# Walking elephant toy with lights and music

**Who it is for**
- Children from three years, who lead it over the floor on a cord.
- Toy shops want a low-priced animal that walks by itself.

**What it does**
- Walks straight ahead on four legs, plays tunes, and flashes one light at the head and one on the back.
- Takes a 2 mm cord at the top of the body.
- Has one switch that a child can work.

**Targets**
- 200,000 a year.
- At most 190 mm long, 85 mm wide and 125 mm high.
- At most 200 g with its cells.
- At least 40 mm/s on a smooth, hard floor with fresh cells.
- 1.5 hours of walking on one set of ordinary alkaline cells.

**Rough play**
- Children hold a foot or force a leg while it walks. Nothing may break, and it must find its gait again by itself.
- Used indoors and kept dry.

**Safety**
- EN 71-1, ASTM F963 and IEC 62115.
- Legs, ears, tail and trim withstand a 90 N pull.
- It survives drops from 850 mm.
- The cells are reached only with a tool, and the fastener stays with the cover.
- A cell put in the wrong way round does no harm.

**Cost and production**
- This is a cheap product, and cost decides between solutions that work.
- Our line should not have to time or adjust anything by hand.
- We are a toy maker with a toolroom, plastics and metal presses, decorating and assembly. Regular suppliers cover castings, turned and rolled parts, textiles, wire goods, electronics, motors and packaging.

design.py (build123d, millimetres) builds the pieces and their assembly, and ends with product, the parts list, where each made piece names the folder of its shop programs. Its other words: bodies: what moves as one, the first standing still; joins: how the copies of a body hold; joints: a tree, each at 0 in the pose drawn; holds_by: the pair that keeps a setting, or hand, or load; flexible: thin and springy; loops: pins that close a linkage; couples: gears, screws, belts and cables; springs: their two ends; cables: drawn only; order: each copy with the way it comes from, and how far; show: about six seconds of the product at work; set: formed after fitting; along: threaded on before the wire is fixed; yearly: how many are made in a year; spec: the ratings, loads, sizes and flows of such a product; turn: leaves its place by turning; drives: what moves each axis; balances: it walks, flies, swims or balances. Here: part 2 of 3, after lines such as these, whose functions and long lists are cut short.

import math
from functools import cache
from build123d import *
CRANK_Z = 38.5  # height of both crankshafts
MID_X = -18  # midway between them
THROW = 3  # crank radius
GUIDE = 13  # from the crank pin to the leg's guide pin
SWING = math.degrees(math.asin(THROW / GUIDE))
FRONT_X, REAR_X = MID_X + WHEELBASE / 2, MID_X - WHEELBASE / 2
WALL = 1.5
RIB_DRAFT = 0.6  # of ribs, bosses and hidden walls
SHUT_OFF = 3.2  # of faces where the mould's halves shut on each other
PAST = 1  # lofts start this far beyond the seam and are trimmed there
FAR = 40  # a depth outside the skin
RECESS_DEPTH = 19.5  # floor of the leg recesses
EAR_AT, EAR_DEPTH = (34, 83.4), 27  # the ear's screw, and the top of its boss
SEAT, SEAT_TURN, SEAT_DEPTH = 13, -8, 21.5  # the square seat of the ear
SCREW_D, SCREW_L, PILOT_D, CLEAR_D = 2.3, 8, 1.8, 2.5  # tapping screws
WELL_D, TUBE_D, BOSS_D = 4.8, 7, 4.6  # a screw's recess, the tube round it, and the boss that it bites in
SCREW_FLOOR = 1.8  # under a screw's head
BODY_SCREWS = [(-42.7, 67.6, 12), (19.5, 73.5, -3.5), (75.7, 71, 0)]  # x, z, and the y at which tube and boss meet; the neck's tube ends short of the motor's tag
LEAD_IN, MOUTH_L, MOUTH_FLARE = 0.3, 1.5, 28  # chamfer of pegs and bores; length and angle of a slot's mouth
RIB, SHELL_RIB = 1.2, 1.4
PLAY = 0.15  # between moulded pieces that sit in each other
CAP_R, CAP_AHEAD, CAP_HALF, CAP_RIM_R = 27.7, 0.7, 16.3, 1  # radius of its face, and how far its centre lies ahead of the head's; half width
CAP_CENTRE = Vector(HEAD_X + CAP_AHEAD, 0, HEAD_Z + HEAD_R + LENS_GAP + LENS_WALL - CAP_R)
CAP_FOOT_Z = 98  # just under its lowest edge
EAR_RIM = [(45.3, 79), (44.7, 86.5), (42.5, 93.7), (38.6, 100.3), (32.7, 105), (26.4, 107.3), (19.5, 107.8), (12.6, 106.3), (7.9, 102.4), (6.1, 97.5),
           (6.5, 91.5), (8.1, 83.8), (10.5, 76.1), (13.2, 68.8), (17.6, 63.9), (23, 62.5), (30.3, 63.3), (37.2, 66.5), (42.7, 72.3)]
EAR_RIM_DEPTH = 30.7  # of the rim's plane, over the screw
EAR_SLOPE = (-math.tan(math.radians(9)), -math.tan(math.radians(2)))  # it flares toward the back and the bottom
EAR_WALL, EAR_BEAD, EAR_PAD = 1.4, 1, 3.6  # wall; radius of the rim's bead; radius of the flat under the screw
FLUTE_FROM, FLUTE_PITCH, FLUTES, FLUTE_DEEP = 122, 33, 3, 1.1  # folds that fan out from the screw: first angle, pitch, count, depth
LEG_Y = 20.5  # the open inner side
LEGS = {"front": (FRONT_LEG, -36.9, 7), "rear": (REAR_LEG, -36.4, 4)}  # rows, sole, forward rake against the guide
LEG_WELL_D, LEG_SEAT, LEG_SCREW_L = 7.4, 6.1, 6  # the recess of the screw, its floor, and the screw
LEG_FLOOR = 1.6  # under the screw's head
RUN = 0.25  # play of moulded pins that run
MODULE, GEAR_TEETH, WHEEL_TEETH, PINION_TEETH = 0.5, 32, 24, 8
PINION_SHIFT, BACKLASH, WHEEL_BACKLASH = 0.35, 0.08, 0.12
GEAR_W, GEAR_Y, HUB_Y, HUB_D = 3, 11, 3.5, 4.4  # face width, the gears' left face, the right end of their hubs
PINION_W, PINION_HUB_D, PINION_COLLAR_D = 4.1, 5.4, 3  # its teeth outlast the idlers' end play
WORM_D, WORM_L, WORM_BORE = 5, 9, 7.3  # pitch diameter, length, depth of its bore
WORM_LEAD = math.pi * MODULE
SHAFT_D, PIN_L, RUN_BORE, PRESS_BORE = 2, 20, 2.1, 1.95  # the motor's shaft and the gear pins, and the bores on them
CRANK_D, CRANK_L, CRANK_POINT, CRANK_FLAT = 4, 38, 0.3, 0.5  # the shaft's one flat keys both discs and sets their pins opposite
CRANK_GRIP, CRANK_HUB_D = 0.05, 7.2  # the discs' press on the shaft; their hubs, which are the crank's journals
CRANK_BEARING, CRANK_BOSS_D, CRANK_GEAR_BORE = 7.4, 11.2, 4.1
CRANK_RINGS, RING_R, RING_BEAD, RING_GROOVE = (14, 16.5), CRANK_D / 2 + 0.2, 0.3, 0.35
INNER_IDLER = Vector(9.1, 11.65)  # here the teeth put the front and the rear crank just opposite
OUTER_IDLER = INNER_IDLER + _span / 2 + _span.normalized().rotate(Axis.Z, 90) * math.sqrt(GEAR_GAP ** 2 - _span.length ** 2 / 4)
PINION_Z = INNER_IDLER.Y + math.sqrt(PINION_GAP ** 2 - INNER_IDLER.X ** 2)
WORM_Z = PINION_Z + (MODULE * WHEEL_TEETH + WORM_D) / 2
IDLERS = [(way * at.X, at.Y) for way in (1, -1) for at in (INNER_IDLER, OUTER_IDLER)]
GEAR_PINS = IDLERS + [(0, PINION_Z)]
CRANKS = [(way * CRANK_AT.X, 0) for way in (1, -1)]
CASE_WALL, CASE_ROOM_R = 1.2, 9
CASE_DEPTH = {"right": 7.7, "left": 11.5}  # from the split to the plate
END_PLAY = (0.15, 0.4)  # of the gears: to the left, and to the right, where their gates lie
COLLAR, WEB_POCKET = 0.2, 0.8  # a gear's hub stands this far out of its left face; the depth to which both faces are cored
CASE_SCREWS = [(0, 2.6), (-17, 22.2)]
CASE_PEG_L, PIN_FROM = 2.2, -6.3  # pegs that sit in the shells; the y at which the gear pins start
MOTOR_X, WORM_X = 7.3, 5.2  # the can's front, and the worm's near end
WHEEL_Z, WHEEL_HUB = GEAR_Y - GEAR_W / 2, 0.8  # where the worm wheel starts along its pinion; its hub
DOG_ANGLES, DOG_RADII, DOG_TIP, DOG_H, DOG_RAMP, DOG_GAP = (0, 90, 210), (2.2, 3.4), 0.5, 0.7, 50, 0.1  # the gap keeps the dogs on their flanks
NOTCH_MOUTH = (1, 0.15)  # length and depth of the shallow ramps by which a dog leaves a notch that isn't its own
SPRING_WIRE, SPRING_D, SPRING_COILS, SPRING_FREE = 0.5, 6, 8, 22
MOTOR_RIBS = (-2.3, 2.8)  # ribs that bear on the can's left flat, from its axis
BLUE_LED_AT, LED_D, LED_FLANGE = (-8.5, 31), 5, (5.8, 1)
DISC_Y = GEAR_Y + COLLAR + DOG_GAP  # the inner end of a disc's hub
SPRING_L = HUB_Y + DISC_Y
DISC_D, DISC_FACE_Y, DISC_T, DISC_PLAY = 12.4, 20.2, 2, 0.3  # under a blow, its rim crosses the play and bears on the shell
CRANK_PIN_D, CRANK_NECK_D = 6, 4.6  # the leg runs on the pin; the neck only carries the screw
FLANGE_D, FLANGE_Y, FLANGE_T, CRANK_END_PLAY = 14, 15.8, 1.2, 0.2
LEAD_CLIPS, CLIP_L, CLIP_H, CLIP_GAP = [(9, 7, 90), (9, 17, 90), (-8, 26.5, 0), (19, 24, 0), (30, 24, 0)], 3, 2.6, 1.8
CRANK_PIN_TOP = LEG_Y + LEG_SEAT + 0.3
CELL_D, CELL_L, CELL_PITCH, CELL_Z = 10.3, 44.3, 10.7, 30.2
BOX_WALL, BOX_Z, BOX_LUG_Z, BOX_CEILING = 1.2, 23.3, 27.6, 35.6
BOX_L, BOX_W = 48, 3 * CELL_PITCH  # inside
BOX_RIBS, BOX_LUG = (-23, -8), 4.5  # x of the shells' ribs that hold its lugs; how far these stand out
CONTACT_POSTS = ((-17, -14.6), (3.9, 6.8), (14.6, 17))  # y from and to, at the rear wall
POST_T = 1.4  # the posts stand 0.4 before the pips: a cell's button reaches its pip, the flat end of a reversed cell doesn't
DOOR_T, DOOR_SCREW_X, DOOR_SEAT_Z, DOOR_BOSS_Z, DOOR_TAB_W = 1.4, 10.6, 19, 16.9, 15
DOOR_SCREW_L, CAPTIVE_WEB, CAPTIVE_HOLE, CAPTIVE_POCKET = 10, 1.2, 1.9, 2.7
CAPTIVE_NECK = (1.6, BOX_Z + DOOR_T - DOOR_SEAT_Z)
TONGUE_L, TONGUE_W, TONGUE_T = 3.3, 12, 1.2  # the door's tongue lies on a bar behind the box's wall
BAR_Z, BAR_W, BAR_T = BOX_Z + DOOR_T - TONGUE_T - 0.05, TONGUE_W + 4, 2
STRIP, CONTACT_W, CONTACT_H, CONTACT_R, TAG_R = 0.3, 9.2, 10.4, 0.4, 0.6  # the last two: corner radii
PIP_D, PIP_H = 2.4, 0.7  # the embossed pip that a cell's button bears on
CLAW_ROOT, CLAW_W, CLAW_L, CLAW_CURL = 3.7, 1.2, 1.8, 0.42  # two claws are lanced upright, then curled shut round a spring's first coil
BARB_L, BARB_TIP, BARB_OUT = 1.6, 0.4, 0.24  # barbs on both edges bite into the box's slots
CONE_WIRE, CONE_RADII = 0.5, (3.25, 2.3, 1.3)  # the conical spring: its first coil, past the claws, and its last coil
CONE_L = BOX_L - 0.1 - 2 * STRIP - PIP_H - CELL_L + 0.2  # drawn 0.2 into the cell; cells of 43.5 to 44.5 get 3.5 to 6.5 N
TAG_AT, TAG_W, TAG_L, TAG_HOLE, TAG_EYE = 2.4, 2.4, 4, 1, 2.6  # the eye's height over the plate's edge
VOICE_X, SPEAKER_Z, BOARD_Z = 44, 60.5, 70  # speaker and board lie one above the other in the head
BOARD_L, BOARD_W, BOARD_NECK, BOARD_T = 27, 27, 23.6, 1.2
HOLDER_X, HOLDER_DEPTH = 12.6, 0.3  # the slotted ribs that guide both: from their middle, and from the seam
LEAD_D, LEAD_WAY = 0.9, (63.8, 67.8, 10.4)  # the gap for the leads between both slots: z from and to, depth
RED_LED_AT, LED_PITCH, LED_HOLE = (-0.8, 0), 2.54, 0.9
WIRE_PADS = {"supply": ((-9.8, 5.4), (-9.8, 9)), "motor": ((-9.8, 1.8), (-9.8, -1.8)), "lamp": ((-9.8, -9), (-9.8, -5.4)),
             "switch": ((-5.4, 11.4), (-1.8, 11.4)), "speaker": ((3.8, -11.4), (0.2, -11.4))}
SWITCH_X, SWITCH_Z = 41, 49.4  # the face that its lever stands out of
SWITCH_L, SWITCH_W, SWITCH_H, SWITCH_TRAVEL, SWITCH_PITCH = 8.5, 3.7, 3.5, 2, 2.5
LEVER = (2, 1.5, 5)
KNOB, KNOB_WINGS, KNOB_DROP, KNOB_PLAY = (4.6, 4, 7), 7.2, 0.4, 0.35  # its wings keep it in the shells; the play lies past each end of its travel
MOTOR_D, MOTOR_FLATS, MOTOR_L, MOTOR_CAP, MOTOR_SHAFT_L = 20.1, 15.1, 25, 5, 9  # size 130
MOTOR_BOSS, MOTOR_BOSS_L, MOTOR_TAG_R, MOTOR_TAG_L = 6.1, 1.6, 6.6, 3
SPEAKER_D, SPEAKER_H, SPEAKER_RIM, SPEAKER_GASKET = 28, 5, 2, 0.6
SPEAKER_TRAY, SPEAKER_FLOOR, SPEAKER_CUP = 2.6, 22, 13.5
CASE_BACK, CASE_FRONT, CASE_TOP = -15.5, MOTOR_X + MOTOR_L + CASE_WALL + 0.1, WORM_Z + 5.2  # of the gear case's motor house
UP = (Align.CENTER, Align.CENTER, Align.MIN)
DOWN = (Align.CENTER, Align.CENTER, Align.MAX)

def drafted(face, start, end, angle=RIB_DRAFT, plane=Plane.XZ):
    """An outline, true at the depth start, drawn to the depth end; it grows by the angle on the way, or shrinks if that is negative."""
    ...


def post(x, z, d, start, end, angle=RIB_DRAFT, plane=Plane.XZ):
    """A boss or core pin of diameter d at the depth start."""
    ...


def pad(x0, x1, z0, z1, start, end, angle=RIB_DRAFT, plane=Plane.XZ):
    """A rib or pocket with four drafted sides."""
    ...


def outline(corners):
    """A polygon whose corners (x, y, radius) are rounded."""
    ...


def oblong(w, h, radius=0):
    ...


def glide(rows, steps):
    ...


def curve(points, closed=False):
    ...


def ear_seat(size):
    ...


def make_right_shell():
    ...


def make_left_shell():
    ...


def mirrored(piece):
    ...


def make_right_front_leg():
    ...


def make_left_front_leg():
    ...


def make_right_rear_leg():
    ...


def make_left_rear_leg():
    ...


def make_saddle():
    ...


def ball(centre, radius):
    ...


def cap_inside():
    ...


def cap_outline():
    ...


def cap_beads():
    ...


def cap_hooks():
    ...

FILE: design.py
@cache
def cap_skin():
    with BuildPart() as skin:
        add(ball(CAP_CENTRE, CAP_R))
        add(drafted(cap_outline(), CAP_FOOT_Z, CAP_CENTRE.Z + 2 * CAP_R, 0, Plane.XY), mode=Mode.INTERSECT)
        fillet(skin.faces().filter_by(GeomType.SPHERE)[0].edges(), CAP_RIM_R)
        add(cap_beads())
    return skin.part


def make_cap():
    with BuildPart() as cap:
        add(cap_skin())
        add(cap_inside(), mode=Mode.SUBTRACT)
        add(cap_hooks())
    return cap.part


# ======== Ears, about their screw
def rim_depth(x, z):
    return EAR_RIM_DEPTH + EAR_SLOPE[0] * x + EAR_SLOPE[1] * z


def ear_ring(out, back=0, inset=0, stand=None):
    """A ring of the ear: out runs from 0 at the screw's pad to 1 at the rim; with stand, a ring of the rim's bead."""
    points, floor = [], EAR_DEPTH + EAR_WALL
    for x, z in glide(EAR_RIM[-1:] + EAR_RIM + EAR_RIM[:2], 3)[3:-4]:
        ray = Vector(x - EAR_AT[0], z - EAR_AT[1])
        way, edge = ray.normalized(), ray.length - 2.2 * EAR_BEAD
        if stand is None:
            at, turn = way * (EAR_PAD + (edge - EAR_PAD) * out), (math.degrees(math.atan2(ray.Y, ray.X)) % 360 - FLUTE_FROM) / FLUTE_PITCH
            flute = FLUTE_DEEP * (math.sin(math.pi * turn) * math.sin(math.pi * out ** 1.4)) ** 2 if 0 < turn < FLUTES else 0
            depth = floor + (rim_depth(way.X * edge, way.Y * edge) - floor) * out ** 2.6 - flute - back * (EAR_WALL + 0.3 * out ** 3)
        else:
            at = ray - way * (inset * EAR_BEAD)
            depth = rim_depth(at.X, at.Y) + stand * EAR_BEAD
        points.append(Vector(at.X, -depth, at.Y))
    return Wire([curve(points, True)])


@cache
def ear_dish():
    steps = (0, 0.15, 0.3, 0.45, 0.6, 0.74, 0.86, 0.95)
    bead = [ear_ring(1, 0, *at) for at in ((1.9, 0.35), (1.1, 0.95), (0.3, 0.7), (0, 0), (0.35, -0.7), (1.3, -1.3))]
    return Solid.make_loft([ear_ring(out) for out in steps] + bead + [ear_ring(out, 1) for out in steps[::-1]])


def ear_collar():
    seat = Pos(-EAR_AT[0], -EAR_AT[1])
    return drafted(seat * ear_seat(SEAT - 0.1), SEAT_DEPTH + 0.1, EAR_DEPTH + 1.15) - drafted(seat * ear_seat(SEAT - 2.4), SEAT_DEPTH, FAR, -RIB_DRAFT)


def ear_hole():
    return post(0, 0, CLEAR_D, EAR_DEPTH - PAST, FAR, 0)


@cache
def ear_blank():
    with BuildPart() as blank:
        add([ear_dish(), ear_collar()])
    return blank.part


def make_right_ear():
    with BuildPart() as ear:
        add(ear_blank())
        add(ear_hole(), mode=Mode.SUBTRACT)
    return ear.part


def make_left_ear():
    return mirrored(make_right_ear())


# ======== Gear case, about the point midway between the crankshafts
@cache
def case_skin(side):
    """The outside of a case half, solid."""
    deep = CASE_DEPTH[side] + CASE_WALL
    with BuildPart() as skin:
        add([post(x, z, 2 * (CASE_ROOM_R + CASE_WALL), 0, deep, -RIB_DRAFT) for x, z in CRANKS])
        chamfer(skin.edges().group_by(Axis.Y)[0], CASE_WALL - 0.1)
        add([post(x, z, 2 * (CASE_ROOM_R + CASE_WALL), 0, deep, -RIB_DRAFT) for x, z in IDLERS])
        (_, low), (back, high) = CASE_SCREWS
        corners = [(back - 3.4, high, 0), (back - 3.4, 10, 0), (-3.4, low + 3, 0), (-3.4, low, 0), (3.4, low, 0), (3.4, low + 3, 0), (CASE_FRONT, 12, 0),
                   (CASE_FRONT, CASE_TOP, 2), (CASE_BACK, CASE_TOP, 2), (CASE_BACK, high, 0)]
        add(drafted(outline(corners), 0, deep, -RIB_DRAFT))
        add(pad(MOTOR_X, MOTOR_X + MOTOR_L, CASE_TOP - 0.1, CASE_TOP + 5, -PAST, deep + PAST, SHUT_OFF), mode=Mode.SUBTRACT)
        add([post(x, z, TUBE_D + 0.2, 0, deep, -RIB_DRAFT) for x, z in CASE_SCREWS])
        add(post(BLUE_LED_AT[0], 0, LED_FLANGE[0] + 2 * CASE_WALL, CASE_TOP - CASE_WALL / 2, BLUE_LED_AT[1] + 2.6, 0, Plane.XY))
        split(bisect_by=Plane.XZ)
        add([post(x, z, CRANK_BOSS_D, FLANGE_Y - CRANK_END_PLAY, deep) for x, z in CRANKS])
        add([post(x, z, BOSS_D - 0.1, deep + CASE_PEG_L, deep) for x, z in (GEAR_PINS if side == "left" else IDLERS[1::2])])
        for x, z in CASE_SCREWS:
            add(post(x, z, WELL_D, SCREW_FLOOR if side == "right" else SCREW_L - SCREW_FLOOR + 0.3, FAR, 0.5), mode=Mode.SUBTRACT)
        if side == "right":
            add([post(x, z, SHAFT_D, -PIN_FROM + 1.5, FAR) for x, z in IDLERS[1::2]], mode=Mode.SUBTRACT)
            add([drafted(Pos(x, z) * Rot(0, 0, angle) * Pos(0, way * (CLIP_GAP + RIB) / 2) * oblong(CLIP_L, RIB), deep, deep + CLIP_H, -1)
                 for x, z, angle in LEAD_CLIPS for way in (-1, 1)])
    return skin.part


def case_bosses(side):
    """Bosses that carry the pins and keep the gears in their plane."""
    root = CASE_DEPTH[side] + CASE_WALL / 2
    if side == "left":
        return [post(x, z, BOSS_D, GEAR_Y + COLLAR + END_PLAY[0], root) for x, z in GEAR_PINS]
    return [post(x, z, HUB_D, END_PLAY[1] + (-HUB_Y if x else GEAR_W / 2 + WHEEL_HUB), root) for x, z in GEAR_PINS]


def case_bores(side):
    seat = 0.1 + (PIN_FROM + PIN_L if side == "left" else -PIN_FROM)
    bearings = [post(x, z, CRANK_BEARING - 0.05, FLANGE_Y, CASE_DEPTH[side] - PAST, 0.5) for x, z in CRANKS]
    seats = [post(x, z, SHAFT_D + 0.02, seat, -HUB_Y) for x, z in GEAR_PINS]
    return bearings + seats + [post(x, z, CLEAR_D if side == "right" else PILOT_D, -PAST, SCREW_L, 0) for x, z in CASE_SCREWS]


@cache
def case_room(side):
    deep, rear = CASE_DEPTH[side], MOTOR_X + MOTOR_L
    with BuildPart() as room:
        add([post(x, z, 2 * CASE_ROOM_R, 0, deep, -RIB_DRAFT) for x, z in CRANKS + IDLERS])
        add(pad(CASE_BACK + CASE_WALL, MOTOR_X - CASE_WALL - 0.2, 9, CASE_TOP - CASE_WALL, 0, deep, -RIB_DRAFT))
        add(pad(MOTOR_X - 0.2, rear + 0.2, 13, WORM_Z + 12, 0, deep, -RIB_DRAFT))
        add(post(CASE_SCREWS[1][0], CASE_SCREWS[1][1] - TUBE_D + 1, TUBE_D - 1, 0, deep, -RIB_DRAFT))
        add([post(x, z, TUBE_D, -PAST, deep + 1) for x, z in CASE_SCREWS], mode=Mode.SUBTRACT)
        # A stop keeps the worm from creeping off its shaft
        add(pad(WORM_X - WORM_L - 0.5 - RIB, WORM_X - WORM_L - 0.5, WORM_Z - 2, WORM_Z + 2, -PAST, deep + 1), mode=Mode.SUBTRACT)
        # Seats for the motor's two bearing bosses, and a gap for its lower tag
        add(post(0, WORM_Z, MOTOR_BOSS + 0.1, MOTOR_X - 2, rear + 3, 0, Plane.YZ))
        add(pad(rear - 1, rear + 4, WORM_Z - MOTOR_TAG_R - 1.6, WORM_Z - MOTOR_TAG_R + 1.6, 2.2, 0))
        if side == "left":
            add([pad(MOTOR_X - 1, rear + 1, WORM_Z + z - RIB / 2, WORM_Z + z + RIB / 2, CASE_DEPTH["right"], deep + 1) for z in MOTOR_RIBS], mode=Mode.SUBTRACT)
        # Seat for the blue lamp and its flange, and a way out for its leads
        add(post(BLUE_LED_AT[0], 0, LED_D + 0.1, WORM_Z + 3, BLUE_LED_AT[1] + 4, 0, Plane.XY))
        add(post(BLUE_LED_AT[0], 0, LED_FLANGE[0] + 0.2, BLUE_LED_AT[1] - 0.05, BLUE_LED_AT[1] + LED_FLANGE[1] + 0.1, 0, Plane.XY))
        add(pad(CASE_BACK - 1.5, CASE_BACK + 2.5, WORM_Z + 2.1, WORM_Z + 3.8, 1.6, 0))
    return room.part


def case_half(side):
    with BuildPart() as half:
        add(case_skin(side))
        add(case_room(side), mode=Mode.SUBTRACT)
        add(case_bosses(side))
        add(case_bores(side), mode=Mode.SUBTRACT)
    return half.part


def make_right_gear_case():
    return case_half("right")


def make_left_gear_case():
    return mirrored(case_half("left"))


# ======== Gears and cranks. Axis z points to the elephant's right; a tooth lies on +x
def toothed(teeth, shift=0, backlash=BACKLASH):
    """Outline of an involute gear of 20 degrees."""
    pitch, pressure = MODULE * teeth / 2, math.radians(20)
    base, root, tip = pitch * math.cos(pressure), pitch + MODULE * (shift - 1.25), pitch + MODULE * (shift + 1 - (0.15 if shift else 0))
    involute = lambda a: math.tan(a) - a
    half = lambda r: math.degrees((MODULE * (math.pi / 2 + 2 * shift * math.tan(pressure)) - backlash) / (2 * pitch) + involute(pressure) - involute(math.acos(min(base / r, 1))))
    radii, edges = (max(base, root), (max(base, root) + tip) / 2 - 0.08, tip), []
    for k in range(teeth):
        at = lambda r, angle: Vector(r, 0).rotate(Axis.Z, 360 * k / teeth + angle)
        edges += [Edge.make_three_point_arc(*[at(r, way * half(r)) for r in radii]) for way in (-1, 1)]
        edges.append(Edge.make_three_point_arc(at(tip, -half(tip)), at(tip, 0), at(tip, half(tip))))
        edges.append(Edge.make_three_point_arc(at(root, half(root)), at(root, 180 / teeth), at(root, 360 / teeth - half(root))))
        if base > root:
            edges += [Edge.make_line(at(root, way * half(root)), at(base, way * half(root))) for way in (-1, 1)]
    face = Face(Wire(edges))
    return face if face.normal_at().Z > 0 else -face


def web_pockets(teeth, z, hub):
    """Rings that core a wheel out from both faces and leave a web."""
    rim = MODULE * (teeth - 2.5) - 2.6
    return [post(0, 0, rim, z + face, z + face + way * WEB_POCKET, -5, Plane.XY) - post(0, 0, hub, z + face, z + face + way * WEB_POCKET, 5, Plane.XY) for face, way in ((0, 1), (GEAR_W, -1))]


def spur_gear(bore, hub):
    with BuildPart() as gear:
        extrude(toothed(GEAR_TEETH), GEAR_W)
        add(web_pockets(GEAR_TEETH, 0, hub + 0.2), mode=Mode.SUBTRACT)
        add(post(0, 0, hub, GEAR_Y - HUB_Y, 1, RIB_DRAFT, Plane.XY))
        add(post(0, 0, hub, -COLLAR, 1, 0, Plane.XY))
        Cylinder(bore / 2, 30, mode=Mode.SUBTRACT)
        chamfer(gear.faces().sort_by(Axis.Z)[0].inner_wires()[0].edges(), 0.3)
    return gear.part


def make_idler():
    return spur_gear(RUN_BORE, HUB_D)


def dogs(z, angles, over=0):
    """The clutch's dogs, which point to -z from the height z; grown by over at their tips and ends, they cut the notches and their mouths."""
    high, slope = DOG_GAP + DOG_H, 1 / math.tan(math.radians(DOG_RAMP))
    half = lambda depth: DOG_TIP / 2 + (high - depth) * slope
    long, deep = NOTCH_MOUTH
    throat = half(DOG_GAP + deep)
    foot = [(throat + 2 * long, DOG_GAP - deep), (throat, DOG_GAP + deep)] if over else [(half(-0.1), -0.1)]
    flank = foot + [(half(high + over / 4), high + over / 4)]
    section = outline([(way * out, z - depth, 0) for way in (-1, 1) for out, depth in flank[::-way]])
    dog = drafted(section, DOG_RADII[0] - 3 * over, DOG_RADII[1] + over, 0, Plane.YZ)
    return [Rot(0, 0, angle) * dog for angle in angles]


def make_crank_gear():
    """It runs and slides on the shaft, and drives it only by its dogs."""
    with BuildPart() as gear:
        add(spur_gear(CRANK_GEAR_BORE, CRANK_HUB_D))
        add([dog & Solid.make_cylinder(DOG_RADII[1], 3, Plane.XY.offset(-2)) for dog in dogs(-COLLAR, DOG_ANGLES)])
    return gear.part


def make_worm_wheel():
    """The wheel and its pinion are one moulding."""
    with BuildPart() as wheel:
        extrude(toothed(PINION_TEETH, PINION_SHIFT), PINION_W)
        add(post(0, 0, PINION_COLLAR_D, 0, -COLLAR, 0, Plane.XY))
        add(post(0, 0, PINION_HUB_D, PINION_W, WHEEL_Z, RIB_DRAFT, Plane.XY))
        extrude(Pos(0, 0, WHEEL_Z) * toothed(WHEEL_TEETH, 0, WHEEL_BACKLASH), GEAR_W)
        add(post(0, 0, HUB_D, WHEEL_Z + GEAR_W + WHEEL_HUB, WHEEL_Z + GEAR_W, 1, Plane.XY))
        Cylinder(RUN_BORE / 2, 40, mode=Mode.SUBTRACT)
    return wheel.part


def make_clutch_spring():
    with BuildPart() as spring:
        Cylinder(SPRING_D / 2, SPRING_L, align=UP)
        Cylinder(SPRING_D / 2 - SPRING_WIRE, SPRING_L, align=UP, mode=Mode.SUBTRACT)
    return spring.part


def make_worm():
    """Right-handed; z = 0 is the end toward the motor."""
    pitch, flank = WORM_D / 2, math.tan(math.radians(20))
    gap = lambda r: WORM_LEAD / 4 + (r - pitch) * flank
    root, out = pitch - 1.2 * MODULE, pitch + MODULE + 0.1
    section = Face(Wire.make_polygon([(root, 0, -gap(root)), (out, 0, -gap(out)), (out, 0, gap(out)), (root, 0, gap(root))]))
    turn = Solid.sweep(section, Wire([Edge.make_helix(WORM_LEAD, WORM_LEAD, pitch)]), is_frenet=True)
    with BuildPart() as worm:
        Cylinder(pitch + MODULE, WORM_L, align=UP)
        for k in range(-4, 4):
            add(Pos(0, 0, WORM_X + k * WORM_LEAD) * turn, mode=Mode.SUBTRACT)
        Cylinder(PRESS_BORE / 2, WORM_BORE, align=UP, mode=Mode.SUBTRACT)
    return worm.part


def flatted(d):
    """The crankshaft's section, with its flat toward +y."""
    with BuildSketch() as section:
        Circle(d / 2)
        with Locations((0, d / 2 - CRANK_FLAT)):
            Rectangle(d, d, align=(Align.CENTER, Align.MIN), mode=Mode.SUBTRACT)
    return section.face()


def make_crankshaft():
    with BuildPart() as shaft:
        Cylinder(CRANK_D / 2, CRANK_L)
        chamfer(shaft.edges().filter_by(GeomType.CIRCLE), CRANK_POINT)
        with Locations((0, CRANK_D / 2 - CRANK_FLAT, 0)):
            Box(CRANK_D, CRANK_D, CRANK_L, align=(Align.CENTER, Align.MIN, Align.CENTER), mode=Mode.SUBTRACT)
        add([Pos(0, 0, way * y) * Solid.make_torus(RING_R, RING_GROOVE) for y in CRANK_RINGS for way in (-1, 1)], mode=Mode.SUBTRACT)
    return shaft.part


def make_crank_disc():
    """z = 0 is the hub's inner end. The pin stands on +x, square to the flat, so that the two discs of a shaft fit only with their pins opposite."""
    top, face, back = CRANK_PIN_TOP - DISC_Y, DISC_FACE_Y - DISC_Y, FLANGE_Y - DISC_Y
    shoulder, root = LEG_Y + LEG_SEAT - LEG_FLOOR - 0.3 - DISC_Y, DISC_D / 2 - THROW - CRANK_PIN_D / 2 - 0.05
    with BuildPart() as disc:
        # Hub, with the clutch's notches; flange and rim
        Cylinder(CRANK_HUB_D / 2, face - DISC_T, align=UP)
        chamfer(disc.edges().group_by(Axis.Z)[0], 0.2)
        add([notch.mirror(Plane.XY) for notch in dogs(DOG_GAP, [-angle for angle in DOG_ANGLES], 0.4)], mode=Mode.SUBTRACT)
        rim = post(0, 0, FLANGE_D, back, back + FLANGE_T, -1, Plane.XY) + post(0, 0, DISC_D, back + FLANGE_T, face, -0.5, Plane.XY)
        add(rim - post(0, 0, DISC_D - 2.4, back, face - DISC_T, -2, Plane.XY))
        # Crank pin, widened at its root
        add(post(THROW, 0, CRANK_PIN_D, face + root, face, 45, Plane.XY))
        add(post(THROW, 0, CRANK_PIN_D, face + root, shoulder - LEAD_IN, -0.5, Plane.XY))
        add(post(THROW, 0, CRANK_PIN_D - 0.1, shoulder - LEAD_IN, shoulder, -45, Plane.XY))
        add(post(THROW, 0, CRANK_NECK_D, shoulder, top, -0.5, Plane.XY))
        add(post(THROW, 0, PILOT_D, top, face + 0.1, 0, Plane.XY), mode=Mode.SUBTRACT)
        # The shaft is pressed home on the floor of its socket
        extrude(flatted(CRANK_D - CRANK_GRIP), CRANK_L / 2 - DISC_Y, dir=(0, 0, 1), mode=Mode.SUBTRACT)
        add(post(0, 0, CRANK_D - 2 * CRANK_FLAT - 0.2, 0.8, -0.1, 45, Plane.XY), mode=Mode.SUBTRACT)
        add([Pos(0, 0, y - DISC_Y) * Solid.make_torus(RING_R, RING_BEAD) for y in CRANK_RINGS])
    return disc.part


def make_gear_pin():
    with BuildPart() as pin:
        Cylinder(SHAFT_D / 2, PIN_L, align=UP)
        chamfer(pin.edges().filter_by(GeomType.CIRCLE), 0.2)
    return pin.part


# ======== Battery box, door and contacts
def block(x0, x1, y0, y1, z0, z1, angle=0):
    """A block that is true at z0 and drafted toward z1."""
    return pad(x0, x1, y0, y1, z0, z1, angle, Plane.XY)


@cache
def box_skin():
    half_l, half_w = BOX_L / 2 + BOX_WALL, BOX_W / 2 + BOX_WALL
    with BuildPart() as skin:
        for z in (BOX_Z, BOX_CEILING + BOX_WALL):
            add(block(MID_X - half_l, MID_X + half_l, -half_w, half_w, BOX_LUG_Z, z, -0.5))
        for z in (BOX_Z + DOOR_T, BOX_LUG_Z + 2):
            add(post(DOOR_SCREW_X, 0, BOSS_D, BOX_LUG_Z, z, -1, Plane.XY))
            add(block(MID_X, DOOR_SCREW_X, -BOX_WALL / 2, BOX_WALL / 2, BOX_LUG_Z, z, -1))
        add(block(MID_X - BOX_L / 2 - TONGUE_L, MID_X - BOX_L / 2 - 0.5, -BAR_W / 2, BAR_W / 2, BOX_LUG_Z, BAR_Z - BAR_T, -0.5))
        add(block(BOX_RIBS[0] - 1.5, BOX_RIBS[1] + 1.5, -half_w - BOX_LUG, half_w + BOX_LUG, BOX_LUG_Z, BOX_LUG_Z + BOX_WALL))
    return skin.part


@cache
def box_room():
    rear, front, door = MID_X - BOX_L / 2, MID_X + BOX_L / 2, BOX_Z + DOOR_T
    with BuildPart() as room:
        add(block(rear, front, -BOX_W / 2, BOX_W / 2, BOX_CEILING, BOX_Z - 1, 0.5))
        for way in (-1, 1):
            add(block(rear + 6, front - 6, way * CELL_PITCH / 2 - RIB / 2, way * CELL_PITCH / 2 + RIB / 2, BOX_CEILING - 2.5, BOX_CEILING + 1, 1), mode=Mode.SUBTRACT)
        # Posts with slots hold the contacts, and the door lies on their ends
        for end, way in ((rear, 1), (front, -1)):
            for y0, y1 in CONTACT_POSTS:
                add(block(end - way, end + way * POST_T, way * y0, way * y1, door, BOX_CEILING + 1, 0.5), mode=Mode.SUBTRACT)
            for y0, y1 in ((-CELL_PITCH, 0), (CELL_PITCH, CELL_PITCH)):
                add(block(end, end + way * (STRIP + 0.1), way * (y0 - CONTACT_W / 2 - 0.1), way * (y1 + CONTACT_W / 2 + 0.1), BOX_CEILING, door - 0.5, 0.5))
            y = way * (CELL_PITCH + TAG_AT)
            add(block(end, end + way, y - TAG_W / 2 - 0.2, y + TAG_W / 2 + 0.2, BOX_CEILING, BOX_CEILING + 2))
        add(block(rear - BOX_WALL - 0.3, rear + 0.5, -TONGUE_W / 2 - RUN, TONGUE_W / 2 + RUN, door + PLAY, BOX_Z - 2, 0.5))
        add(post(DOOR_SCREW_X, 0, PILOT_D, BOX_Z - PAST, BOX_LUG_Z + 3, 0, Plane.XY))
    return room.part


def tongue_way():
    """The opening over the bar; it meets the notch in the wall, so that the tongue passes."""
    rear = MID_X - BOX_L / 2
    return block(rear - TONGUE_L - 1, rear - BOX_WALL - 0.02, -TONGUE_W / 2 - 0.5, TONGUE_W / 2 + 0.5, BOX_LUG_Z, BAR_Z, -SHUT_OFF)


def make_battery_box():
    with BuildPart() as box:
        add(box_skin())
        add([box_room(), tongue_way()], mode=Mode.SUBTRACT)
    return box.part


def door_tab(z, angle):
    """The tab that carries the screw, from the box's rim to the height z."""
    root, tip, half = MID_X + BOX_L / 2 - 2.5, DOOR_SCREW_X + TUBE_D / 2 + 0.5, TUBE_D / 2 + 0.5
    return drafted(outline([(root, -DOOR_TAB_W / 2, 0), (tip, -half, half - 0.5), (tip, half, half - 0.5), (root, DOOR_TAB_W / 2, 0)]), BOX_Z, z, angle, Plane.XY)


def screw_pocket():
    return post(DOOR_SCREW_X, 0, CAPTIVE_POCKET - 0.1, DOOR_SEAT_Z + CAPTIVE_WEB, BOX_Z + DOOR_T, RIB_DRAFT, Plane.XY)

def make_battery_door():
    rear, front = MID_X - BOX_L / 2 + 0.05, MID_X + BOX_L / 2 - 0.05
    with BuildPart() as door:
        add(block(rear, front, -BOX_W / 2 + 0.05, BOX_W / 2 - 0.05, BOX_Z + DOOR_T, BOX_Z, -3))
        add(block(rear - TONGUE_L, rear + 1, -TONGUE_W / 2, TONGUE_W / 2, BOX_Z + DOOR_T, BOX_Z + DOOR_T - TONGUE_T, -4))
        add(door_tab(BOX_Z - DOOR_T, -3))
        add(post(DOOR_SCREW_X, 0, TUBE_D, DOOR_BOSS_Z, BOX_Z - 1, 1, Plane.XY))
        add(post(DOOR_SCREW_X, 0, BOSS_D, BOX_Z + DOOR_T, BOX_Z, 2, Plane.XY))
        add(post(DOOR_SCREW_X, 0, WELL_D, DOOR_SEAT_Z, DOOR_BOSS_Z, 2, Plane.XY), mode=Mode.SUBTRACT)
        add([post(DOOR_SCREW_X, 0, CAPTIVE_HOLE, DOOR_SEAT_Z, BOX_Z, 0, Plane.XY), screw_pocket()], mode=Mode.SUBTRACT)
    return door.part


def contact_outline(length, tag):
    """Corners (x, y, radius) of a contact plate, about the axis of its first cell."""
    top = CONTACT_H / 2
    barb = [(0, BARB_L / 2), (BARB_OUT, BARB_TIP / 2), (BARB_OUT, -BARB_TIP / 2), (0, -BARB_L / 2)]
    edge = lambda x, way: [(x, top, CONTACT_R), *[(x + way * out, y, 0) for out, y in barb], (x, -top, CONTACT_R)]
    near, far = TAG_AT - TAG_W / 2, TAG_AT + TAG_W / 2
    solder_tag = [(far, top, STRIP / 2), (far, top + TAG_L, TAG_R), (near, top + TAG_L, TAG_R), (near, top, STRIP / 2)]
    return edge(-CONTACT_W / 2, -1) + edge(length - CONTACT_W / 2, 1)[::-1] + solder_tag * tag


def claw(shut):
    """A claw with its root at x = 0: upright as it is lanced, or curled shut over the wire."""
    wire, outer, inner = STRIP + CONE_WIRE / 2, CLAW_CURL + STRIP / 2, CLAW_CURL - STRIP / 2
    with BuildPart() as tab:
        with BuildSketch(Plane.XZ):
            if shut:
                with Locations((-CLAW_CURL, wire)):
                    Circle(outer)
                    Circle(inner, mode=Mode.SUBTRACT)
                    Rectangle(2 * outer, outer, align=(Align.CENTER, Align.MAX), mode=Mode.SUBTRACT)
            with Locations((0, STRIP / 2)):
                Rectangle(STRIP, wire - STRIP / 2 if shut else CLAW_L, align=(Align.CENTER, Align.MIN))
        extrude(amount=CLAW_W / 2, both=True)
    return tab.part


def contact(length, tag=False, claws=False, pip_x=None, shut=True):
    """A contact plate on z = 0: with a solder tag, with claws for a spring, and with a pip."""
    tab = claw(shut)
    with BuildPart() as plate:
        extrude(outline(contact_outline(length, tag)), STRIP, dir=(0, 0, 1))
        if tag:
            with Locations((TAG_AT, CONTACT_H / 2 + TAG_EYE)):
                Hole(TAG_HOLE / 2)
        if claws:
            with PolarLocations(CLAW_ROOT, 2, 90):
                Box(CLAW_L, CLAW_W, 2 * STRIP, align=(Align.MAX, Align.CENTER, Align.MIN), mode=Mode.SUBTRACT)
                add(tab)
        if pip_x is not None:
            for z, mode in ((STRIP, Mode.ADD), (0, Mode.SUBTRACT)):
                add(post(pip_x, 0, PIP_D, z + PIP_H, z, 45, Plane.XY), mode=mode)
    return plate.part


def make_bridge_contact():
    return contact(CONTACT_W + CELL_PITCH, claws=True, pip_x=CELL_PITCH)


def make_minus_contact():
    return contact(CONTACT_W, tag=True, claws=True)


def make_plus_contact():
    return contact(CONTACT_W, tag=True, pip_x=0)


# ======== Switch knob and sound board
def make_switch_knob():
    """z = 0 is its top; the socket grips the switch's lever."""
    with BuildPart() as knob:
        add(drafted(oblong(*KNOB[:2], 0.8), -1, -KNOB[2], -1.5, Plane.XY))
        fillet(knob.faces().sort_by(Axis.Z)[0].edges(), 0.5)
        add(drafted(oblong(KNOB[0], KNOB_WINGS, 0.5), 0, -1, 0, Plane.XY))
        Box(LEVER[0] - 0.04, LEVER[1] - 0.04, LEVER[2] - KNOB_DROP, align=DOWN, mode=Mode.SUBTRACT)
    return knob.part


def board_corners():
    """Its two ends run in the slots, and its shoulders stop on their ribs."""
    x, y, neck, step = BOARD_L / 2, BOARD_W / 2, BOARD_NECK / 2, HOLDER_X - RIB / 2 - 0.3
    half = [(x, -neck), (x, neck), (step + 0.3, neck), (step, neck + 0.3), (step, y), (-step, y), (-step, neck + 0.3), (-step - 0.3, neck)]
    return half + [(-u, -v) for u, v in half]


def make_sound_board():
    with BuildPart() as board:
        with BuildSketch():
            Polygon(*board_corners(), align=None)
            with Locations(*[(RED_LED_AT[0], RED_LED_AT[1] + way * LED_PITCH / 2) for way in (-1, 1)]):
                Circle(LED_HOLE / 2, mode=Mode.SUBTRACT)
        extrude(amount=BOARD_T)
    return board.part


# ======== Bought parts
def motor_section(d):
    with BuildSketch() as section:
        Circle(d / 2)
        Rectangle(d + 1, MOTOR_FLATS + d - MOTOR_D, mode=Mode.INTERSECT)
    return section.face()


def make_motor():
    with BuildPart() as motor:
        extrude(motor_section(MOTOR_D), MOTOR_CAP - MOTOR_L)
        fillet(motor.faces().sort_by(Axis.Z)[-1].edges(), 0.9)
        extrude(Pos(0, 0, MOTOR_CAP - MOTOR_L) * motor_section(MOTOR_D - 1), -MOTOR_CAP)
        Cylinder(MOTOR_BOSS / 2, MOTOR_BOSS_L, align=UP)
        Cylinder(SHAFT_D / 2 + 0.02, 2 * MOTOR_BOSS_L + 2, mode=Mode.SUBTRACT)
        with Locations((0, 0, -MOTOR_L)):
            Cylinder(MOTOR_BOSS / 2, MOTOR_TAG_L / 2, align=DOWN)
        with Locations((-MOTOR_TAG_R, 0, -MOTOR_L), (MOTOR_TAG_R, 0, -MOTOR_L)):
            Box(0.4, 2, MOTOR_TAG_L, align=DOWN)
    return motor.part


def make_motor_shaft():
    with BuildPart() as shaft:
        with Locations((0, 0, MOTOR_SHAFT_L)):
            Cylinder(SHAFT_D / 2, MOTOR_SHAFT_L + MOTOR_BOSS_L + 0.9, align=DOWN)
        chamfer(shaft.edges().group_by(Axis.Z)[-1], 0.2)
    return shaft.part


def make_switch():
    with BuildPart() as body:
        Box(SWITCH_L - 0.4, SWITCH_W - 0.4, SWITCH_H, align=UP)
        with Locations((0, 0, SWITCH_H)):
            Box(SWITCH_L, SWITCH_W, SWITCH_H - 0.8, align=DOWN)
            Box(LEVER[0] + SWITCH_TRAVEL + 0.2, LEVER[1] + 0.2, 2, mode=Mode.SUBTRACT)
        with Locations(*[(k * SWITCH_PITCH, 0, -1.2) for k in (-1, 0, 1)]):
            Box(0.6, 0.4, 4)
    return body.part


def make_switch_lever():
    with BuildPart() as lever:
        with Locations((-SWITCH_TRAVEL / 2, 0, SWITCH_H - 0.95)):
            Box(LEVER[0], LEVER[1], LEVER[2] + 0.95, align=UP)
    return lever.part


def make_speaker():
    """The basket with its gasket, magnet and solder pads; the sound goes to +z."""
    lip, floor, rim = SPEAKER_D / 2 - SPEAKER_RIM - 0.8, SPEAKER_FLOOR / 2, -SPEAKER_GASKET
    with BuildPart() as basket:
        with BuildSketch(Plane.XZ):
            Polygon((0, -SPEAKER_TRAY), (floor, -SPEAKER_TRAY), (lip, rim), (SPEAKER_D / 2 - SPEAKER_RIM, rim), (SPEAKER_D / 2 - SPEAKER_RIM, 0), (SPEAKER_D / 2, 0), (SPEAKER_D / 2, rim - 0.5),
                    (lip + 0.5, rim - 0.5), (floor + 0.4, -SPEAKER_TRAY - 0.5), (SPEAKER_CUP / 2, -SPEAKER_TRAY - 0.5), (SPEAKER_CUP / 2, -SPEAKER_H), (0, -SPEAKER_H), align=None)
        revolve(axis=Axis.Z)
        with PolarLocations((SPEAKER_CUP + SPEAKER_FLOOR) / 4, 6, 30):
            Cylinder(1.1, 20, mode=Mode.SUBTRACT)
        with Locations((-(SPEAKER_CUP + SPEAKER_FLOOR) / 4, 0, -SPEAKER_TRAY - 0.5)):
            Box(3.6, 5, 0.6, align=DOWN)
    return basket.part


def make_speaker_cone():
    edge, dome, low = SPEAKER_D / 2 - SPEAKER_RIM - 0.02, 4.8, 0.6 - SPEAKER_TRAY
    with BuildPart() as cone:
        with BuildSketch(Plane.XZ):
            with BuildLine():
                for up in (0, 0.25):
                    Polyline((edge, up - SPEAKER_GASKET), (edge - 2.8, up - SPEAKER_GASKET), (dome, low + up))
                    ThreePointArc((dome, low + up), (dome / 2, low + up + 0.9), (0, low + up + 1.2))
                Line((edge, -SPEAKER_GASKET), (edge, 0.25 - SPEAKER_GASKET))
                Line((0, low + 1.2), (0, low + 1.45))
            make_face()
        revolve(axis=Axis.Z)
    return cone.part


def make_led():
    with BuildPart() as led:
        Cylinder(LED_D / 2, 8.6, align=UP)
        fillet(led.edges().sort_by(Axis.Z)[-1], LED_D / 2 - 0.05)
        Cylinder(LED_FLANGE[0] / 2, LED_FLANGE[1], align=UP)
        with Locations((-LED_PITCH / 2, 0), (LED_PITCH / 2, 0)):
            Box(0.5, 0.5, 4, align=DOWN)
    return led.part


def make_cell_spring():
    """Its first coil lies on z = 0 and passes under both claws; the next half turn leads in between them."""
    first, second, last = CONE_RADII
    low, high = CONE_WIRE / 2, CONE_L - CONE_WIRE / 2
    knots = [(0, first, low), (285, first, low), (420, second, low + 0.4), (1020, last, high), (1185, last, high)]  # degrees, radius, height
    points = [Vector(r0 + (r1 - r0) * (a - a0) / (a1 - a0), 0, z0 + (z1 - z0) * (a - a0) / (a1 - a0)).rotate(Axis.Z, a)
              for (a0, r0, z0), (a1, r1, z1) in zip(knots, knots[1:]) for a in range(a0, a1, 15)]
    with BuildPart() as spring:
        with BuildLine():
            wire = Spline(*points)
        with BuildSketch(Plane(wire @ 0, z_dir=wire % 0)):
            Circle(CONE_WIRE / 2)
        sweep()
    return spring.part


def make_cell():
    with BuildPart() as cell:
        Cylinder(CELL_D / 2, CELL_L - 1.2, align=UP)
        fillet(cell.edges().filter_by(GeomType.CIRCLE), 0.4)
        Cylinder(1.85, CELL_L, align=UP)
    return cell.part


def tapping_screw(length, washer=0, point=1.8):
    with BuildPart() as screw:
        Cylinder(2.2, 1.9, align=UP)
        fillet(screw.edges().sort_by(Axis.Z)[-1], 0.9)
        if washer:
            Cylinder(washer / 2, 0.6, align=UP)
        Cylinder(SCREW_D / 2, length, align=DOWN)
        chamfer(screw.edges().sort_by(Axis.Z)[0], point, point / 2, reference=screw.faces().filter_by(GeomType.CYLINDER).sort_by(Axis.Z)[0])
        with Locations((0, 0, 1.9)):
            for turn in (0, 90):
                Box(2.4, 0.55, 1.1, rotation=(0, 0, turn), align=DOWN, mode=Mode.SUBTRACT)
    return screw.part


def make_screw():
    return tapping_screw(SCREW_L)


def make_door_screw():
    neck_d, neck_l = CAPTIVE_NECK
    with BuildPart() as screw:
        add(tapping_screw(DOOR_SCREW_L, point=0.6))
        Cylinder(SCREW_D, neck_l, align=DOWN, mode=Mode.SUBTRACT)
        Cylinder(neck_d / 2, neck_l, align=DOWN)
    return screw.part


def make_leg_screw():
    return tapping_screw(LEG_SCREW_L, LEG_WELL_D - 1)


# ======== Places in the product
def facing(at, way, ahead=(1, 0, 0)):
    """A piece's z axis points along way, and its x axis ahead."""
    return Plane(at, x_dir=ahead, z_dir=way).location


def in_gearbox(x, z, y=0):
    return (MID_X + x, y, CRANK_Z + z)


def meshing(at, phase, teeth, other):
    """The angle of a 32-tooth gear at other that meshes with the gear at at."""
    line = math.degrees(math.atan2(other[1] - at[1], other[0] - at[0]))
    return line + 180 - (180 - (line - phase) * teeth) / GEAR_TEETH


def train(way):
    """Places of the inner and the outer idler, to the front (1) or the rear (-1)."""
    places, at, phase, teeth = [], (0, PINION_Z), 0, PINION_TEETH
    for centre in (INNER_IDLER, OUTER_IDLER):
        other = (way * centre.X, centre.Y)
        at, phase, teeth = other, meshing(at, phase, teeth, other), GEAR_TEETH
        places.append(facing(in_gearbox(*at, GEAR_Y), RIGHT) * Rot(0, 0, phase))
    return places


RIGHT, LEFT, AHEAD, BACK, ABOVE, BELOW = (0, -1, 0), (0, 1, 0), (1, 0, 0), (-1, 0, 0), (0, 0, 1), (0, 0, -1)
# Each leg: its kind, its shaft, its side, and the way its crank pin points. Diagonal legs step together
STRIDE = {"right front": ("front", FRONT_X, -1, -1), "left front": ("front", FRONT_X, 1, 1), "right rear": ("rear", REAR_X, -1, 1), "left rear": ("rear", REAR_X, 1, -1)}
CELLS = [(-CELL_PITCH, 1), (0, -1), (CELL_PITCH, 1)]  # in series: y, and the way that plus looks
BOX_REAR, BOX_FRONT = MID_X - BOX_L / 2 + 0.05, MID_X + BOX_L / 2 - 0.05


def leg_place(name):
    kind, x, side, way = STRIDE[name]
    return Location((x + way * THROW, side * LEG_Y, CRANK_Z), (0, -way * SWING - LEGS[kind][2], 0))


if __name__ == "__main__":
    idler, crank_gear, shaft, disc, pin = make_idler(), make_crank_gear(), make_crankshaft(), make_crank_disc(), make_gear_pin()
    clutch_spring = make_clutch_spring()
    screw, leg_screw, cell, cell_spring, bridge, led = make_screw(), make_leg_screw(), make_cell(), make_cell_spring(), make_bridge_contact(), make_led()
    gearbox, on_motor = Location(in_gearbox(0, 0)), facing(in_gearbox(MOTOR_X, WORM_Z), BACK, BELOW)
    ear_place, speaker_place = Location((EAR_AT[0], 0, EAR_AT[1])), facing((VOICE_X, 0, SPEAKER_Z), BELOW)
    assembly = Compound(children=[
        Location() * make_left_shell(),  # Left shell-1
        Location() * make_right_shell(),  # Right shell-1
        Location() * make_saddle(),  # Saddle lens-1
        Location() * make_cap(),  # Head cap lens-1
        ear_place * make_right_ear(),  # Right ear-1
        ear_place * make_left_ear(),  # Left ear-1
        leg_place("right front") * make_right_front_leg(),  # Right front leg-1
        leg_place("left front") * make_left_front_leg(),  # Left front leg-1
        leg_place("right rear") * make_right_rear_leg(),  # Right rear leg-1
        leg_place("left rear") * make_left_rear_leg(),  # Left rear leg-1
        gearbox * make_left_gear_case(),  # Left gear case-1
        gearbox * make_right_gear_case(),  # Right gear case-1
        on_motor * make_motor(),  # Motor-1
        on_motor * make_motor_shaft(),  # Motor shaft-1
        facing(in_gearbox(WORM_X, WORM_Z), BACK, BELOW) * make_worm(),  # Worm-1
        facing(in_gearbox(0, PINION_Z, GEAR_Y), RIGHT) * make_worm_wheel(),  # Worm wheel-1
        *[place * idler for way in (1, -1) for place in train(way)],  # Idler gear
        *[facing(in_gearbox(x, z, GEAR_Y), RIGHT, (x, 0, 0)) * crank_gear for x, z in CRANKS],  # Crank gear
        *[facing(in_gearbox(x, z, HUB_Y), RIGHT) * clutch_spring for x, z in CRANKS],  # Clutch spring
        *[facing(in_gearbox(x, z), LEFT, (x, 0, 0)) * shaft for x, z in CRANKS],  # Crankshaft
        *[facing(in_gearbox(x, z, PIN_FROM), LEFT) * pin for x, z in GEAR_PINS],  # Gear pin
        *[facing((x, side * DISC_Y, CRANK_Z), (0, side, 0), (way, 0, 0)) * disc for _, x, side, way in STRIDE.values()],  # Crank disc
        *[facing((x + way * THROW, side * CRANK_PIN_TOP, CRANK_Z), (0, side, 0)) * leg_screw for _, x, side, way in STRIDE.values()],  # Leg screw
        *[facing((x, meet - SCREW_FLOOR, z), RIGHT) * screw for x, z, meet in BODY_SCREWS],  # Screw
        *[facing(in_gearbox(x, z, -SCREW_FLOOR), RIGHT) * screw for x, z in CASE_SCREWS],  # Screw
        *[facing((EAR_AT[0], side * (EAR_DEPTH + EAR_WALL), EAR_AT[1]), (0, side, 0)) * screw for side in (-1, 1)],  # Screw
        facing((DOOR_SCREW_X, 0, DOOR_SEAT_Z), BELOW) * make_door_screw(),  # Door screw-1
        Location() * make_battery_box(),  # Battery box-1
        Location() * make_battery_door(),  # Battery door-1
        facing((BOX_REAR, -CELL_PITCH, CELL_Z), AHEAD, LEFT) * bridge,  # Bridge contact-1
        facing((BOX_FRONT, 0, CELL_Z), BACK, LEFT) * bridge,  # Bridge contact-2
        facing((BOX_REAR, CELL_PITCH, CELL_Z), AHEAD, LEFT) * make_minus_contact(),  # Minus contact-1
        facing((BOX_FRONT, -CELL_PITCH, CELL_Z), BACK, RIGHT) * make_plus_contact(),  # Plus contact-1
        *[facing((MID_X - way * (BOX_FRONT - MID_X - STRIP), y, CELL_Z), (way, 0, 0), LEFT) * cell_spring for y, way in CELLS],  # Cell spring
        *[facing((MID_X + way * (BOX_FRONT - MID_X - STRIP - PIP_H - CELL_L), y, CELL_Z), (way, 0, 0), LEFT) * cell for y, way in CELLS],  # Cell
        facing((SWITCH_X, 0, SWITCH_Z + SWITCH_H), BELOW) * make_switch(),  # Slide switch-1
        facing((SWITCH_X, 0, SWITCH_Z + SWITCH_H), BELOW) * make_switch_lever(),  # Slide switch lever-1
        Location((SWITCH_X - SWITCH_TRAVEL / 2, 0, SWITCH_Z - KNOB_DROP)) * make_switch_knob(),  # Switch knob-1
        speaker_place * make_speaker(),  # Speaker-1
        speaker_place * make_speaker_cone(),  # Speaker cone-1
        Location((VOICE_X, 0, BOARD_Z)) * make_sound_board(),  # Sound board-1
        facing((VOICE_X + RED_LED_AT[0], RED_LED_AT[1], BOARD_Z + BOARD_T), ABOVE, LEFT) * led,  # Red LED-1
        facing(in_gearbox(*BLUE_LED_AT), ABOVE, LEFT) * led,  # Blue LED-1
    ])


def lead(colour, *points):
    """A lead of 28 AWG along the points."""
    ways = [(Vector(points[min(k + 1, len(points) - 1)]) - Vector(points[max(k - 1, 0)])).normalized() for k in range(len(points))]
    return {"d": LEAD_D, "finish": f"{colour} plastic", "through": [["body", list(point), list(way)] for point, way in zip(points, ways)]}


def to_pad(name, pole):
    """The last points of a lead: through the gap in the rear rib, and up to its hole at the board's rear edge."""
    x, y = WIRE_PADS[name][pole]
    return (VOICE_X + x - 4.4, y, BOARD_Z - 3.4), (VOICE_X + x - 1, y, BOARD_Z - 2.5), (VOICE_X + x, y, BOARD_Z)


def under_pad(name, pole):
    x, y = WIRE_PADS[name][pole]
    return (VOICE_X + x, y, BOARD_Z - 1), (VOICE_X + x, y, BOARD_Z)


def in_clips(numbers, side, layer=0):
    """Points of a lead in clips of the right case, where two lie side by side in each layer."""
    y, points = -CASE_DEPTH["right"] - CASE_WALL - LEAD_D * (layer + 0.55), []
    for x, z, angle in (LEAD_CLIPS[k] for k in numbers):
        points += [in_gearbox(at.X, at.Y, y) for at in (Vector(x, z) + Vector(way * CLIP_L / 2, side * LEAD_D / 2).rotate(Axis.Z, angle) for way in (-1, 1))]
    return points


def lamp_lead(colour, way, pole):
    """From a leg of the blue lamp out through the gear case's back, tight round its corner, and forward in the clips."""
    z = CRANK_Z + WORM_Z + 2.95
    turn = [(-33.4, 0.55 * way, z), (-36.3 - 0.5 * way, -2.6, z), (-36.3 - 0.5 * way, -7.4, z), (-33, -10.4, z - 0.8 + 0.5 * way)]
    return lead(colour, in_gearbox(BLUE_LED_AT[0], BLUE_LED_AT[1] - 3.3, way * LED_PITCH / 2), *turn, *in_clips((2, 3, 4), way, 1),
                (16.4, -10.4, 62.6 + 0.5 * way), (22, -9.6 + 2 * pole, 65), *to_pad("lamp", pole))


def moulded(folder, material, finish):
    return {"folder": folder, "material": material, "finish": finish}


def hinge(name, at, axis=LEFT, on="body"):
    return {"name": name, "type": "hinge", "on": on, "moves": name, "at": list(at), "axis": list(axis)}


def copies(piece, *numbers):
    return [f"{piece}-{n}" for n in numbers]


def put(names, way, travel):
    return {"put": names, "from": list(way), "travel": travel}


PINK, ACETAL = "#f78fbf plastic", "acetal (POM)"
IDLER_NAMES = ["front inner idler", "front outer idler", "rear inner idler", "rear outer idler"]
CONTACTS = ["Bridge contact-1", "Bridge contact-2", "Minus contact-1", "Plus contact-1"]
MOTOR = "small brushed DC motor 130, 6 V, 12500 rpm"
SWITCH = "slide switch SPDT, 8.5 x 3.7, 2 mm travel, lever 5"
SPEAKER = "small loudspeaker 28 x 5, 32 ohm, 0.25 W"
# Where leads are soldered: the motor's tags, the contacts' tags, the switch's pins, the speaker's pads
MOTOR_TAG_X, TAG_Z, PIN_Z = MID_X + MOTOR_X + MOTOR_L + MOTOR_TAG_L - 0.3, CELL_Z + CONTACT_H / 2 + TAG_EYE, SWITCH_Z + SWITCH_H + 3
SPEAKER_PAD_X, SPEAKER_PAD_Z = VOICE_X - (SPEAKER_CUP + SPEAKER_FLOOR) / 4, SPEAKER_Z + SPEAKER_TRAY + 1.1

product = {
    "name": "Walking toy robot with lights and music",
    "yearly": 200000,
    "pieces": {
        "Left shell": moulded("left_shell", "ABS", PINK),
        "Right shell": moulded("right_shell", "ABS", PINK),
        "Saddle lens": moulded("saddle", "PC", "clear"),
        "Head cap lens": moulded("cap", "PC", "clear"),
        "Right ear": moulded("right_ear", "PC", "#4a2fb8 clear plastic"),
        "Left ear": moulded("left_ear", "PC", "#4a2fb8 clear plastic"),
        **{f"{name.capitalize()} leg": moulded(f"{name} leg".replace(" ", "_"), "ABS", PINK) for name in STRIDE},
        "Left gear case": moulded("left_gear_case", "ABS", "black plastic"),
        "Right gear case": moulded("right_gear_case", "ABS", "black plastic"),
        "Worm": moulded("worm", ACETAL, "white plastic"),
        "Worm wheel": moulded("worm_wheel", ACETAL, "white plastic"),
        "Clutch spring": {"folder": "clutch_spring", "material": "spring steel", "finish": "steel"},
        "Idler gear": moulded("idler", ACETAL, "white plastic"),
        "Crank gear": moulded("crank_gear", ACETAL, "white plastic"),
        "Crank disc": moulded("crank_disc", ACETAL, "black plastic"),
        "Crankshaft": {"folder": "crankshaft", "material": "bolt steel 23MnB4", "finish": "nickel"},
        "Battery box": moulded("battery_box", "ABS", PINK),
        "Battery door": moulded("battery_door", "ABS", PINK),
        **{f"{name.capitalize()} contact": {"folder": f"{name}_contact", "material": "steel DC01", "finish": "nickel", "set": name != "plus"} for name in ("bridge", "minus", "plus")},
        "Switch knob": moulded("switch_knob", "ABS", "#e02020 plastic"),
        "Sound board": {"folder": "sound_board", "material": "FR4", "finish": "green"},
        "Motor": {"bought": MOTOR, "material": "steel", "finish": "zinc steel", "grams": 16.6},
        "Motor shaft": {"bought": MOTOR, "material": "steel", "finish": "steel", "grams": 0.27},
        "Gear pin": {"bought": f"ISO2338 {SHAFT_D}x{PIN_L}"},
        "Screw": {"bought": f"TAPPING {SCREW_D}x{SCREW_L}"},
        "Leg screw": {"bought": "washer-head tapping screw PWA 2.3 x 6", "material": "steel", "finish": "zinc steel", "grams": 0.4,
                      "threads": [{"male": True, "d": SCREW_D, "pitch": -1, "from": [0, 0, 0], "to": [0, 0, -LEG_SCREW_L]}]},
        "Door screw": {"bought": "captive pan-head tapping screw 2.3 x 10, neck 1.6", "material": "steel", "finish": "zinc steel", "grams": 0.35,
                       "threads": [{"male": True, "d": SCREW_D, "pitch": -1, "from": [0, 0, -CAPTIVE_NECK[1]], "to": [0, 0, -DOOR_SCREW_L]}]},
        "Cell": {"bought": "CELL AAA"},
        "Cell spring": {"bought": "conical battery spring for AAA, wire 0.5, 7 across, free length 4.5", "material": "spring steel", "finish": "nickel", "grams": 0.07, "flexible": True},
        "Slide switch": {"bought": SWITCH, "material": "zinc steel", "finish": "zinc steel", "grams": 0.24},
        "Slide switch lever": {"bought": SWITCH, "material": "pom", "finish": "black plastic", "grams": 0.04},
        "Speaker": {"bought": SPEAKER, "material": "zinc steel", "finish": "zinc steel", "grams": 5.3},
        "Speaker cone": {"bought": SPEAKER, "material": "polyester film", "finish": "black", "grams": 0.16, "flexible": True},
        "Red LED": {"bought": "LED 5", "finish": "#e02020 clear plastic"},
        "Blue LED": {"bought": "LED 5", "finish": "#2040e0 clear plastic"},
    },
    "bodies": {
        "body": ["Left shell-1"],
        "motor rotor": ["Motor shaft-1", "Worm-1"],
        "reduction gear": ["Worm wheel-1"],
        **{name: [f"Idler gear-{k + 1}"] for k, name in enumerate(IDLER_NAMES)},
        # A crank and its gear turn as one until a held or forced leg slips the clutch
        "front crank": ["Crankshaft-1", "Crank gear-1", "Clutch spring-1", *copies("Crank disc", 1, 2), *copies("Leg screw", 1, 2)],
        "rear crank": ["Crankshaft-2", "Crank gear-2", "Clutch spring-2", *copies("Crank disc", 3, 4), *copies("Leg screw", 3, 4)],
        **{f"{name} leg": [f"{name.capitalize()} leg-1"] for name in STRIDE},
        "switch": ["Slide switch lever-1", "Switch knob-1"],
    },
    "joins": [
        ["Worm-1", "Motor shaft-1", "press"],
        ["Left shell-1", "Right shell-1", "press"],  # the pegs along the seam
        *[[f"Crank disc-{k}", f"Crankshaft-{(k + 1) // 2}", "press"] for k in (1, 2, 3, 4)],  # keyed by the flat, and kept on by two beads
        *[[lens, shell, "snap"] for lens in ("Saddle lens-1", "Head cap lens-1") for shell in ("Left shell-1", "Right shell-1")],
        *[[plate, "Battery box-1", "press"] for plate in CONTACTS],  # only the barbs bite
        *[[f"Cell spring-{k + 1}", plate, "stake"] for k, plate in enumerate(CONTACTS[:3])],
        ["Switch knob-1", "Slide switch lever-1", "press"],
        ["Red LED-1", "Sound board-1", "solder"],
    ],
    "joints": [
        hinge("front crank", (FRONT_X, 0, CRANK_Z)),
        hinge("rear crank", (REAR_X, 0, CRANK_Z)),
        *[hinge(name, in_gearbox(x, z, GEAR_Y - GEAR_W / 2)) for name, (x, z) in zip(IDLER_NAMES, IDLERS)],
        hinge("reduction gear", in_gearbox(0, PINION_Z)),
        hinge("motor rotor", in_gearbox(MOTOR_X, WORM_Z), AHEAD),
        *[hinge(f"{name} leg", (x + way * THROW, side * (LEG_Y + LEG_SEAT / 2), CRANK_Z), on=f"{kind} crank") for name, (kind, x, side, way) in STRIDE.items()],
        {"name": "switch", "type": "slide", "on": "body", "moves": "switch", "at": [SWITCH_X, 0, SWITCH_Z], "axis": list(AHEAD), "range": [0, SWITCH_TRAVEL],
         "holds_by": ["Slide switch lever-1", "Slide switch-1"]},
    ],
    "loops": [{"between": ["body", f"{name} leg"], "type": "slot", "at": [x, side * (RECESS_DEPTH - WALL / 2), CRANK_Z + math.sqrt(GUIDE ** 2 - THROW ** 2)], "axis": list(LEFT), "along": list(ABOVE)}
              for name, (_, x, side, _) in STRIDE.items()],
    "couples": [
        {"follows": "front outer idler", "drive": "front crank", "ratio": -1, "between": ["Idler gear-2", "Crank gear-1"]},
        {"follows": "front inner idler", "drive": "front outer idler", "ratio": -1, "between": ["Idler gear-1", "Idler gear-2"]},
        {"follows": "reduction gear", "drive": "front inner idler", "ratio": -GEAR_TEETH / PINION_TEETH, "between": ["Worm wheel-1", "Idler gear-1"]},
        {"follows": "motor rotor", "drive": "reduction gear", "ratio": -WHEEL_TEETH, "between": ["Worm-1", "Worm wheel-1"]},
        {"follows": "rear inner idler", "drive": "reduction gear", "ratio": -PINION_TEETH / GEAR_TEETH, "between": ["Idler gear-3", "Worm wheel-1"]},
        {"follows": "rear outer idler", "drive": "rear inner idler", "ratio": -1, "between": ["Idler gear-4", "Idler gear-3"]},
        {"follows": "rear crank", "drive": "rear outer idler", "ratio": -1, "between": ["Crank gear-2", "Idler gear-4"]},
    ],
    "springs": [{"copy": f"Clutch spring-{k + 1}", "from": [crank, list(in_gearbox(x, z, HUB_Y))], "to": [crank, list(in_gearbox(x, z, -DISC_Y))]}
                for k, (crank, (x, z)) in enumerate(zip(("front crank", "rear crank"), CRANKS))],
    # At 4.5 V the motor gives 0.7 mN m at 7,000 rpm and stalls at 2.7 mN m. The greased 96 to 1 train passes on 0.27 of it: 0.31 in the worm, 0.95 in each spur mesh
    "drives": [{"joint": "front crank", "by": ["Motor-1", "Motor shaft-1"], "rated": 0.017, "peak": 0.07, "speed": 440}],
    "balances": True,  # it walks: in mid stride it rocks on two diagonal feet until a third one touches
